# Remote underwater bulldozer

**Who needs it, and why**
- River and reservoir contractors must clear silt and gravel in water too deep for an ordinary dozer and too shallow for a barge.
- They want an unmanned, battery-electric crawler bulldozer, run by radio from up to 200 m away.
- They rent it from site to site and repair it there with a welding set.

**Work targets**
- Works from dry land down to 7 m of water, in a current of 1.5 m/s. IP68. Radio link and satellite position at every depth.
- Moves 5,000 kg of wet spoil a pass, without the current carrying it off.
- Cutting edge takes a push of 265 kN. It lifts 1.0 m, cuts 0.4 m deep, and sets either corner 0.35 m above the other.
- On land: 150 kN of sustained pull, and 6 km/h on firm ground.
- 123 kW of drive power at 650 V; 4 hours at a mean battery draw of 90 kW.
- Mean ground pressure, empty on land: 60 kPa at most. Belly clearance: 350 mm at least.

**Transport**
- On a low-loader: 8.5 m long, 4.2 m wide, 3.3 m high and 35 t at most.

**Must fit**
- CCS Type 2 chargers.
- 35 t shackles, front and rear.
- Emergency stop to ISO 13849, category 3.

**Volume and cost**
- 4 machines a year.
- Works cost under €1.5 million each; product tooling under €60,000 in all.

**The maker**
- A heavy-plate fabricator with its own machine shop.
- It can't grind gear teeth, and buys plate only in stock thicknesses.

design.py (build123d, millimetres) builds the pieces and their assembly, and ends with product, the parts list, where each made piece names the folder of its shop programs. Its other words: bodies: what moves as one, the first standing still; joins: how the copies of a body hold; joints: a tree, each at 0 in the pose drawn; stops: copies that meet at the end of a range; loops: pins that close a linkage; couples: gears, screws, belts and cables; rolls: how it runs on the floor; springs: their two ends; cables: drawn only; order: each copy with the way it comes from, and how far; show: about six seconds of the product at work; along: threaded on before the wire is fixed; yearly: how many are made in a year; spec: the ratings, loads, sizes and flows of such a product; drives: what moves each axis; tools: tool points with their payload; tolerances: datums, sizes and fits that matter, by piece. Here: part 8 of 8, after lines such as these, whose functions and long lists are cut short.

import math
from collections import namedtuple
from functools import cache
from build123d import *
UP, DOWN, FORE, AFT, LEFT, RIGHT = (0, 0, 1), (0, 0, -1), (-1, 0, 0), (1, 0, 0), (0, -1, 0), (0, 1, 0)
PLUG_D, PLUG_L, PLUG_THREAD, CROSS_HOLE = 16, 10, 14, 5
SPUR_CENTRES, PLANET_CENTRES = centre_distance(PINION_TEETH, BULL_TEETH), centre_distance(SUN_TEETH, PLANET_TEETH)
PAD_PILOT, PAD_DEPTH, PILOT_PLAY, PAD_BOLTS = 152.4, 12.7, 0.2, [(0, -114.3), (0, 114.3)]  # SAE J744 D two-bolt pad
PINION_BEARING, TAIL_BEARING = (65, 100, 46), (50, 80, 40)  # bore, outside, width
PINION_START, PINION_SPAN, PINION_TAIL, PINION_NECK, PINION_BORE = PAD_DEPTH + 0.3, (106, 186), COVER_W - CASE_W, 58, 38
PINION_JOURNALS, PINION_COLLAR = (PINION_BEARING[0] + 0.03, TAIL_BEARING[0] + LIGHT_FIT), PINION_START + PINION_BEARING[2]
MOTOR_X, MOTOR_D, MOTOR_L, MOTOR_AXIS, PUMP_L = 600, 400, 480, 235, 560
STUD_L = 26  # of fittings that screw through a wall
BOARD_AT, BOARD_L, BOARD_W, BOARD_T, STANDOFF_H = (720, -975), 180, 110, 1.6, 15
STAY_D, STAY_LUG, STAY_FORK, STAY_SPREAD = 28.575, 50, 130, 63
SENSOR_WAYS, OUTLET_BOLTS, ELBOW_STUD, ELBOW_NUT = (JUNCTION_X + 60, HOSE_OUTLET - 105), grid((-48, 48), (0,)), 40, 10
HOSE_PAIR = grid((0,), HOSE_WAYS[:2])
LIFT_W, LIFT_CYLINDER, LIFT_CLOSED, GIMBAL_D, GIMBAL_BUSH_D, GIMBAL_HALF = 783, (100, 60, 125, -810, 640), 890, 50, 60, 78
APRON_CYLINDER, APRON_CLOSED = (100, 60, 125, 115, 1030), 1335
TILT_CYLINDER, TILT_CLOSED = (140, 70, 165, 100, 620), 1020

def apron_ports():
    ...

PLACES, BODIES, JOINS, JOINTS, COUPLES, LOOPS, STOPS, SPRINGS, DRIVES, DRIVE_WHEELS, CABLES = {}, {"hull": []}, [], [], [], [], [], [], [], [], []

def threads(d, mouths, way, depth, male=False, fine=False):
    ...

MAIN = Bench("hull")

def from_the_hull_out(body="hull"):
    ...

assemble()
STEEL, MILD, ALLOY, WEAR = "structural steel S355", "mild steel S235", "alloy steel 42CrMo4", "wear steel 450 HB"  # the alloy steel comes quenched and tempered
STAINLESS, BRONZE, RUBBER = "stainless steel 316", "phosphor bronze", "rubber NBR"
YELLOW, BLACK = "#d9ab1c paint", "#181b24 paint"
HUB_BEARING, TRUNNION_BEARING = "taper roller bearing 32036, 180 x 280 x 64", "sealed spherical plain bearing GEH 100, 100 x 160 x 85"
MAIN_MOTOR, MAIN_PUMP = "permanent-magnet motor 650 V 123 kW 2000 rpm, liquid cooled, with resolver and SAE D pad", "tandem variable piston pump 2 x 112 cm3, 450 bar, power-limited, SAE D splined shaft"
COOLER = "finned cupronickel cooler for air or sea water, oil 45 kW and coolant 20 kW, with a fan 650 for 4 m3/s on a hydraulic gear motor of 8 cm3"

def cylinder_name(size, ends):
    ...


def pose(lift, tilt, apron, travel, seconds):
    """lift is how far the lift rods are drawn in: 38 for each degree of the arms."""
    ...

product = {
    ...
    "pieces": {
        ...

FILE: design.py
        "Electric motor": {"bought": MAIN_MOTOR, "material": "aluminium", "finish": "grey paint", "grams": 200000, "threads": threads(20, [(MOTOR_L / 2, y, MOTOR_AXIS) for _, y in PAD_BOLTS], FORE, 30)},
        "Motor rotor": {"bought": MAIN_MOTOR, "material": "steel", "finish": "steel", "grams": 90000},
        "Pump rotor": {"bought": MAIN_PUMP, "material": "steel", "finish": "steel", "grams": 30000},
        "Main pump": {"bought": MAIN_PUMP, "material": "cast iron", "finish": "dark grey paint", "grams": 105000},
        "Distribution unit": {"bought": "power distribution unit 750 V 400 A, with main and charge contactors, precharge, fuses, charge controller and insulation monitor", "material": "aluminium", "finish": "blue paint", "grams": 28000},
        "Inverter": {"bought": "motor inverter 650 V 300 A, liquid cooled, with safe torque off", "material": "aluminium", "finish": "aluminium", "grams": 24000},
        "Oil tank": {"bought": "hydraulic reservoir 148 l, with return filter, filler, breather and level switch, filled", "material": "steel", "finish": "dark grey paint", "grams": 190000},
        "Valve block": {"bought": "proportional valve block, seven sections with reliefs, load holding, blade float, pilot and brake-release valves, CAN coil drivers and a fused 13-port distributor, 24 V", "material": "cast iron", "finish": "black paint", "grams": 85000},
        "Bilge pump": {"bought": "self-priming diaphragm bilge pump 24 V 100 W, 17 l/min at 10 m of head, 25 m at most, with strainer, leak switch and check valve", "material": "PP", "finish": "red plastic", "grams": 2400},
        "Attitude sensor": {"bought": "inertial measuring unit 24 V 3 W, CAN", "material": "aluminium", "finish": "orange paint", "grams": 700},
        "Sensor node": {"bought": "CAN input module for five stroke sensors, 24 V 5 W", "material": "aluminium", "finish": "black paint", "grams": 900},
        "Safety relay": {"bought": "two-channel safety relay 24 V 2 x 6 A in a box, ISO 13849 category 3, with cross-fault detection and monitored reset", "material": "PA6-GF30 V0", "finish": "yellow plastic", "grams": 700},
        "Stop receiver": {"bought": "radio emergency stop receiver 24 V 5 W with its hand transmitter, ISO 13849 category 3 PL d; two contacts open on a stop, or 0.5 s after the link is lost", "material": "aluminium", "finish": "red paint", "grams": 1200},
        "Converter": {"bought": "DC-DC charging converter 650 V to 27.6 V 50 A, fused", "material": "aluminium", "finish": "aluminium", "grams": 7000},
        "Backup battery": {"bought": "lithium iron phosphate battery 24 V 50 Ah in a box, with protection, thermistor, low-charge cut-out and 40 A fuse", "material": "PP", "finish": "black plastic", "grams": 14000},
        "Thermal unit": {"bought": "battery thermal unit 650 V 6 kW, with chiller, heater, a pump for each of its two loops and coolant tank, on rubber mounts in its frame", "material": "aluminium", "finish": "green paint", "grams": 62000},
        "Air compressor": {"bought": "hull pressurising compressor 24 V 150 W, with receiver and pressure switch", "material": "aluminium", "finish": "aluminium", "grams": 6500},
        "Oil cooler": {"bought": COOLER, "material": "copper", "finish": "black paint", "grams": 140000},
        "Cooler fan": {"bought": COOLER, "material": "PA6-GF30", "finish": "black plastic", "grams": 5000},
        "Anode": {"bought": "bolt-on zinc anode 6 kg", "material": "zinc", "finish": "zinc", "grams": 6000},
        "Charge inlet": {"bought": "CCS Type 2 DC charge inlet 1000 V 200 A, with cap", "material": "PA6-GF30 V0", "finish": "black plastic", "grams": 1400},
        "Service plug": {"bought": "lockable battery master switch and service isolator 24 V 100 A", "material": "PA6-GF30 V0", "finish": "orange plastic", "grams": 1100},
        "Stop button": {"bought": "submersible emergency stop station 80 x 80, 2 NC, 24 V 6 A", "material": "stainless steel 316", "finish": "stainless steel", "grams": 1100, "threads": threads(24, [(0, 0, 0)], DOWN, STUD_L, male=True, fine=True)},
        "Start button": {"bought": "submersible push button station 80 x 80, 1 NO, 24 V 6 A", "material": "stainless steel 316", "finish": "stainless steel", "grams": 1100, "threads": threads(24, [(0, 0, 0)], DOWN, STUD_L, male=True, fine=True)},
        "Button nut": {"bought": "thin nut ISO8675 M24x1.5, stainless", "material": "stainless steel 316", "finish": "stainless steel", "grams": 58, "threads": threads(24, [(0, 0, 0)], UP, 12, fine=True)},
        "Depth sensor": {"bought": "pressure transmitter 0 to 2.5 bar, 24 V, M20x1.5", "material": "stainless steel 316", "finish": "stainless steel", "grams": 260, "threads": threads(20, [(0, 0, 0)], DOWN, STUD_L, male=True, fine=True)},
        "Relief valve": {"bought": "hull air relief valve 0.3 bar, M20x1.5", "material": "stainless steel 316", "finish": "stainless steel", "grams": 210, "threads": threads(20, [(0, 0, 0)], DOWN, STUD_L, male=True, fine=True)},
        "Bilge outlet": {"bought": "bilge outlet check valve, opens at 0.03 bar, M20x1.5", "material": STAINLESS, "finish": "stainless steel", "grams": 220, "threads": threads(20, [(0, 0, 0)], DOWN, STUD_L, male=True, fine=True)},
        "Machinery shelf": {"folder": "machinery_shelf", "material": STEEL, "finish": "grey paint"},
        "Electrics tray": {"folder": "electrics_tray", "material": STEEL, "finish": YELLOW},
        "Thermal tray": {"folder": "thermal_tray", "material": STEEL, "finish": YELLOW},
        "Port panel": {"folder": "port_panel", "material": STEEL, "finish": YELLOW},
        "Controller board": {"folder": "controller_board", "material": "FR4", "finish": "green plastic"},

        "Standoff": {"bought": "hexagon standoff M3 x 15, male and female", "material": "brass", "finish": "brass", "grams": 3, "threads": threads(3, [(0, 0, 0)], DOWN, 6, male=True) + threads(3, [(0, 0, STANDOFF_H)], DOWN, 7)},
        "Board screw": {"bought": "ISO7045 M3x6"},
        "Nose cowl": {"folder": "nose_cowl", "material": "ASA", "finish": YELLOW},
        "Front hood": {"folder": "front_hood", "material": "ASA", "finish": YELLOW},
        "Rear hood": {"folder": "rear_hood", "material": "ASA", "finish": YELLOW},
        "Deck hatch": {"bought": "marine deck hatch 430 x 560, with latched lid", "material": "ASA", "finish": YELLOW, "grams": 2500},
        "Skin washer": {"bought": "heavy washer DIN6340 M10, 28 x 4, stainless", "material": "stainless steel 316", "finish": "stainless steel", "grams": 17},
        "Front hood bow": {"folder": "front_hood_bow", "material": STEEL, "finish": BLACK},
        "Rear hood bow": {"folder": "rear_hood_bow", "material": STEEL, "finish": YELLOW},
        "Mast stub": {"folder": "mast_stub", "material": STEEL, "finish": YELLOW},
        "Mast head flange": {"folder": "mast_head_flange", "material": STEEL, "finish": YELLOW},
        "Mast foot flange": {"folder": "mast_foot_flange", "material": STEEL, "finish": YELLOW},
        "Mast": {"folder": "mast", "material": STEEL, "finish": YELLOW},
        "Mast extension": {"folder": "mast_extension", "material": STEEL, "finish": YELLOW},
        "Air pipe": {"folder": "air_pipe", "material": MILD, "finish": YELLOW},
        "Air pipe extension": {"folder": "air_pipe_extension", "material": MILD, "finish": YELLOW},
        "Pipe clip": {"folder": "pipe_clip", "material": STEEL, "finish": YELLOW},
        "Mast cap": {"folder": "mast_cap", "material": STEEL, "finish": YELLOW},
        "Antenna head": {"bought": "satellite receiver with correction input, 142 MHz radio modem, beacon and a separate aerial for the radio stop, 24 V 12 W", "material": "ASA", "finish": "white plastic", "grams": 2200, "threads": threads(24, [(0, 0, 0)], DOWN, STUD_L, male=True, fine=True)},
        "Snorkel valve": {"bought": "air intake float valve, M20x1.5, with hose barb", "material": "stainless steel 316", "finish": "stainless steel", "grams": 230, "threads": threads(20, [(0, 0, 0)], DOWN, STUD_L, male=True, fine=True)},
        "Mast connector": {"bought": "wet-mateable bulkhead connector M24x1.5, six ways and one coaxial, with its plug", "material": STAINLESS, "finish": "stainless steel", "grams": 300, "threads": threads(24, [(0, 0, 0)], DOWN, STUD_L, male=True, fine=True)},
        "Air coupling": {"bought": "bulkhead quick coupling M24x1.5 for a hose of 12, with its plug", "material": STAINLESS, "finish": "stainless steel", "grams": 300, "threads": threads(24, [(0, 0, 0)], DOWN, STUD_L, male=True, fine=True)},
        "Mast gland": {"bought": "potted cable gland M24x1.5 for a line of 12 mm", "material": "stainless steel 316", "finish": "stainless steel", "grams": 160, "threads": threads(24, [(0, 0, 0)], DOWN, STUD_L, male=True, fine=True)},
        "Stay lug": {"folder": "stay_lug", "material": STEEL, "finish": YELLOW},
        "Stay post": {"folder": "stay_post", "material": STEEL, "finish": YELLOW},
        "Front stay": {"folder": "front_stay", "material": STEEL, "finish": YELLOW},
        "Rear stay": {"folder": "rear_stay", "material": STEEL, "finish": YELLOW},
        "Stay fork": {"bought": "rigging screw M16, fork and stud, stainless 316", "material": "stainless steel 316", "finish": "stainless steel", "grams": 950, "threads": threads(16, [(STAY_FORK - 5, 0, 0)], AFT, 45, male=True)},
        "Trunnion": {"folder": "trunnion", "material": ALLOY, "finish": YELLOW},
        "Trunnion ball": {"bought": TRUNNION_BEARING, "material": "stainless steel 420", "finish": "ground steel", "grams": 3300},
        "Trunnion race": {"bought": TRUNNION_BEARING, "material": "stainless steel 420", "finish": "ground steel", "grams": 2700},
        "Trunnion bush": {"folder": "trunnion_bush", "material": BRONZE, "finish": "bronze"},
        "Trunnion wiper": {"bought": "pin wiper lip seal 85 x 93 x 4", "material": RUBBER, "finish": "black rubber", "grams": 11},
        "Ball spacer": {"folder": "ball_spacer", "material": STAINLESS, "finish": "stainless steel"},
        "Race spacer": {"folder": "race_spacer", "material": STAINLESS, "finish": "stainless steel"},
        "End washer": {"folder": "end_washer", "material": WEAR, "finish": YELLOW},
        "Arm tube": {"folder": "arm_tube", "material": STEEL, "finish": YELLOW},
        "Arm end plate": {"folder": "arm_end_plate", "material": STEEL, "finish": YELLOW},
        "Arm socket": {"folder": "arm_socket", "material": STEEL, "finish": YELLOW},
        "Socket web": {"folder": "socket_web", "material": STEEL, "finish": YELLOW},
        "Socket cover": {"folder": "socket_cover", "material": STEEL, "finish": YELLOW},
        "Arm eye": {"folder": "arm_eye", "material": STEEL, "finish": YELLOW},
        "Diagonal": {"folder": "diagonal", "material": STEEL, "finish": YELLOW},
        "Diagonal web": {"folder": "diagonal_web", "material": STEEL, "finish": YELLOW},
        "Diagonal eye": {"folder": "diagonal_eye", "material": STEEL, "finish": YELLOW},
        "Arm bracket": {"folder": "arm_bracket", "material": STEEL, "finish": YELLOW},
        "Arm doubler": {"folder": "arm_doubler", "material": STEEL, "finish": YELLOW},
        "Hose guard band": {"folder": "hose_guard_band", "material": STEEL, "finish": YELLOW},
        "Hose guard side": {"folder": "hose_guard_side", "material": STEEL, "finish": YELLOW},
        "Hose guard foot": {"folder": "hose_guard_foot", "material": STEEL, "finish": YELLOW},
        "Elbow plate": {"folder": "elbow_plate", "material": STEEL, "finish": YELLOW},
        "Hose junction": {"bought": "two-line hose junction block with hose-burst valves, 350 bar", "material": "steel", "finish": YELLOW, "grams": 14000, "threads": threads(20, [(*p, 0) for p in HOSE_PAIR], UP, 18, fine=True)},
        "Brace tube": {"folder": "brace_tube", "material": STEEL, "finish": YELLOW},
        "Brace shank": {"folder": "brace_shank", "material": STEEL, "finish": YELLOW},
        "Brace lug": {"folder": "brace_lug", "material": STEEL, "finish": YELLOW},
        "Hose elbow": {"bought": "90 degree bulkhead elbow M20x1.5, crimped to a hydraulic hose DN12, stainless", "material": STAINLESS, "finish": "stainless steel", "grams": 600, "threads": threads(20, [(0, 0, 0)], DOWN, ELBOW_STUD, male=True, fine=True)},
        "Elbow nut": {"bought": "thin nut ISO8675 M20x1.5, stainless", "material": STAINLESS, "finish": "stainless steel", "grams": 36, "threads": threads(20, [(0, 0, 0)], UP, ELBOW_NUT, fine=True)},
        "Hose union": {"bought": "crimped end with swivel nut M20x1.5 for a hydraulic hose DN12, stainless", "material": STAINLESS, "finish": "stainless steel", "grams": 290, "threads": threads(20, [(0, 0, 0)], UP, PLUG_THREAD, fine=True)},
        "Hose ferrule": {"bought": "crimped stud end M20x1.5 for a hydraulic hose DN12, stainless", "material": STAINLESS, "finish": "stainless steel", "grams": 300,
                         "threads": threads(20, [(0, 0, 0)], DOWN, PLUG_THREAD, male=True, fine=True)},
        "Moldboard half": {"folder": "moldboard_half", "material": STEEL, "finish": YELLOW},
        "Blade back half": {"folder": "blade_back_half", "material": STEEL, "finish": YELLOW},
        "Blade rib": {"folder": "blade_rib", "material": STEEL, "finish": YELLOW},
        "Lip gusset": {"folder": "lip_gusset", "material": STEEL, "finish": YELLOW},
        "Cutting edge": {"folder": "cutting_edge", "material": WEAR, "finish": YELLOW},
        "Plough bolt": {"bought": "countersunk plough bolt M20 x 70 with square neck, class 12.9", "material": "steel", "finish": YELLOW, "grams": 210, "threads": threads(20, [(0, 0, -30)], DOWN, 40, male=True)},
        "Blade end plate": {"folder": "blade_end_plate", "material": STEEL, "finish": YELLOW},
        "Blade side": {"folder": "blade_side", "material": STEEL, "finish": YELLOW},
        "Heel strip": {"folder": "heel_strip", "material": STEEL, "finish": YELLOW},
        "Side strip": {"folder": "side_strip", "material": STEEL, "finish": YELLOW},
        "Pivot lug": {"folder": "pivot_lug", "material": STEEL, "finish": YELLOW},
        "Spill guard": {"folder": "spill_guard", "material": STEEL, "finish": YELLOW},
        "Spill gusset": {"folder": "spill_gusset", "material": STEEL, "finish": YELLOW},
        "Apron side": {"folder": "apron_side", "material": STEEL, "finish": YELLOW},
        "Apron doubler": {"folder": "apron_doubler", "material": STEEL, "finish": YELLOW},
        "Apron liner": {"folder": "apron_liner", "material": STEEL, "finish": YELLOW},
        "Side bit": {"folder": "side_bit", "material": STEEL, "finish": YELLOW},
        "Bit plug": {"folder": "bit_plug", "material": STEEL, "finish": YELLOW},
        "Wear pad": {"folder": "wear_pad", "material": STEEL, "finish": YELLOW},
        "Wall pad": {"folder": "wall_pad", "material": STEEL, "finish": YELLOW},
        "Lifting eye": {"folder": "lifting_eye", "material": STEEL, "finish": YELLOW},
        "Apron ear": {"folder": "apron_ear", "material": STEEL, "finish": YELLOW},
        "Ear filler": {"folder": "ear_filler", "material": STEEL, "finish": YELLOW},
        "Ear rib": {"folder": "ear_rib", "material": STEEL, "finish": YELLOW},
        "Pivot cone": {"folder": "pivot_cone", "material": STEEL, "finish": YELLOW},
        "Apron pin": {"folder": "apron_pin", "material": ALLOY, "finish": YELLOW},
        "Apron thrust washer": {"folder": "apron_thrust_washer", "material": BRONZE, "finish": "bronze"},
        "Apron wall half": {"folder": "apron_wall_half", "material": STEEL, "finish": YELLOW},
        "Apron beam": {"folder": "apron_beam", "material": STEEL, "finish": YELLOW},
        "Apron spill plate": {"folder": "apron_spill_plate", "material": STEEL, "finish": YELLOW},
        "Apron barrel": {"bought": cylinder_name(APRON_CYLINDER, "bushed and sealed eyes"), "material": "steel", "finish": YELLOW, "grams": 46000, "threads": threads(20, apron_ports(), AFT, 18, fine=True)},
        "Apron rod": {"bought": cylinder_name(APRON_CYLINDER, "bushed and sealed eyes"), "material": "steel, hard chromed", "finish": "chrome", "grams": 32000},
        "Tilt barrel": {"bought": cylinder_name(TILT_CYLINDER, "bushed and sealed eyes"), "material": "steel", "finish": YELLOW, "grams": 42000},
        "Tilt rod": {"bought": cylinder_name(TILT_CYLINDER, "bushed and sealed eyes"), "material": "steel, hard chromed", "finish": "chrome", "grams": 35000},
        "Lift barrel": {"bought": cylinder_name(LIFT_CYLINDER, "trunnions and ball eye"), "material": "steel", "finish": YELLOW, "grams": 74000},
        "Lift rod": {"bought": cylinder_name(LIFT_CYLINDER, "trunnions and ball eye"), "material": "steel, hard chromed", "finish": "chrome", "grams": 41000},
        "Lift rod ball": {"bought": cylinder_name(LIFT_CYLINDER, "trunnions and ball eye"), "material": "steel", "finish": "ground steel", "grams": 1700},
        "Yoke base": {"folder": "yoke_base", "material": STEEL, "finish": YELLOW},
        "Yoke cheek": {"folder": "yoke_cheek", "material": STEEL, "finish": YELLOW},
        "Yoke cap": {"folder": "yoke_cap", "material": STEEL, "finish": YELLOW},
        "Gimbal bush": {"bought": "self-lubricating bronze bush for sea water, 50 x 60 x 38", "material": BRONZE, "finish": "bronze", "grams": 270},
    },
    "bodies": BODIES,
    "joins": JOINS,
    "joints": from_the_hull_out(),
    "loops": LOOPS,
    "couples": COUPLES,
    "stops": STOPS,
    "springs": SPRINGS,
    "rolls": {"along": FORE, "wheels": DRIVE_WHEELS},  # the sprockets drive it through the tracks, and don't touch the floor
    "drives": DRIVES,
    "tools": [{"on": "Cutting edge-2", "at": [-3440, 0, 20], "payload_kg": 5000}],
    # Rails: 650 V, 400 A from six packs in parallel, through the distribution unit's two contactors and fuses; 24 V, 40 A from the backup battery, which the
    #   converter charges at 27.6 V and 50 A; 24 V safe A and safe B, 2 A each, from the safety relay; 5 V, 0.5 A on the controller board.
    # The isolator lies in the battery's only outgoing cable: open, it leaves board, distributor, and the contactors of the distribution unit and of every pack dead.
    # Electric motor, 300 A peak: inverter, by the orange cable of 32; its resolver: inverter, by a grey cable of 10.
    # Inverter, thermal unit, converter, charge inlet: distribution unit, by orange cables of 20 (95 mm2 for each pole of packs, inverter and inlet).
    # Plus contactor: output 1 on safe A; minus contactor: output 2 on safe B; safe torque off: one input on each; all by the harness from the plug "contactors",
    #   which brings the contactors' mirror contacts back into the relay's reset loop. No harness carries a safe rail beside the permanent 24 V.
    # Valve sections, by black hoses: two travel motors, both lift cylinders, tilt, left apron, right apron, fan; the board commands them on the bus, from its plug "valves".
    #   The fan runs while the nose is out of the water, and on charge with the pump idling.
    # Travel brakes (spring-applied, released by pilot oil): output 3 on safe A; pilot oil: output 4 on safe B; in the same harness; brake hoses of 12.
    # Speed pickups, sensor node, attitude and depth sensors, antenna head, packs' management, distribution unit, bilge pump, thermal unit and compressor:
    #   the valve block's distributor, fed from the isolator; the compressor's cable loops on from the thermal unit. Five stroke sensors: the sensor node, by cables of 10.
    # Leak probes: the top pack of each rack, the thermal unit, and the board's plug "leak".
    # Earth: a core in the motor's, thermal unit's and charge inlet's cables; green straps to the converter, the four housings and the two racks.
    # Stop loop: the two stop buttons and the stop receiver lie in series in both channels of the safety relay, by cables of their own, past neither bus nor board;
    #   either channel alone cuts the 650 V and the torque, and sets the brakes. Start button: the board's plug "start".
    # Stop receiver: 24 V from the distributor; the mast's cable loops on from it, and has a coaxial core for its aerial.
    "cables": CABLES,
    "order": MAIN.steps,
    "show": [
        pose(lift=190, tilt=0, apron=65, travel=0, seconds=1),  # open the apron
        pose(lift=0, tilt=0, apron=65, travel=700, seconds=1),  # drive on and cut
        pose(lift=0, tilt=0, apron=0, travel=1100, seconds=0.9),  # shut the load in
        pose(lift=690, tilt=0, apron=0, travel=1400, seconds=1),  # lift and carry
        pose(lift=535, tilt=5, apron=60, travel=1400, seconds=0.9),  # tilt and spill
        pose(lift=0, tilt=0, apron=0, travel=0, seconds=1.2),  # back off
    ],
    # Stub, bull gear and hub are bolted up true on their journals before the teeth are cut, and their dowel holes are reamed through all three;
    #   the gear's are then opened to a slip fit by a floating reamer, and the three stay a marked set.
    "tolerances": {"together": [["Bull gear", "Bull gear hub"], ["Bull gear", "Bull gear stub"]],
                   "Pinion": {"features": [{"at": [PINION_JOURNALS[1] / 2, 0, PINION_TAIL + TAIL_BEARING[2] / 2], "size": "js5"}]},
                   "Case cover": {"features": [{"at": [SPUR_CENTRES + TAIL_BEARING[1] / 2, 0, TAIL_BEARING[2] / 2], "size": "H7"}]}},
    "spec": {"grams": 30000000, "volts": 650, "watts": 123000, "ip": 68,
             "loads": [{"on": "Cutting edge-2", "newtons": 265000, "way": AFT}]},  # all the push of the tracks, on land
}
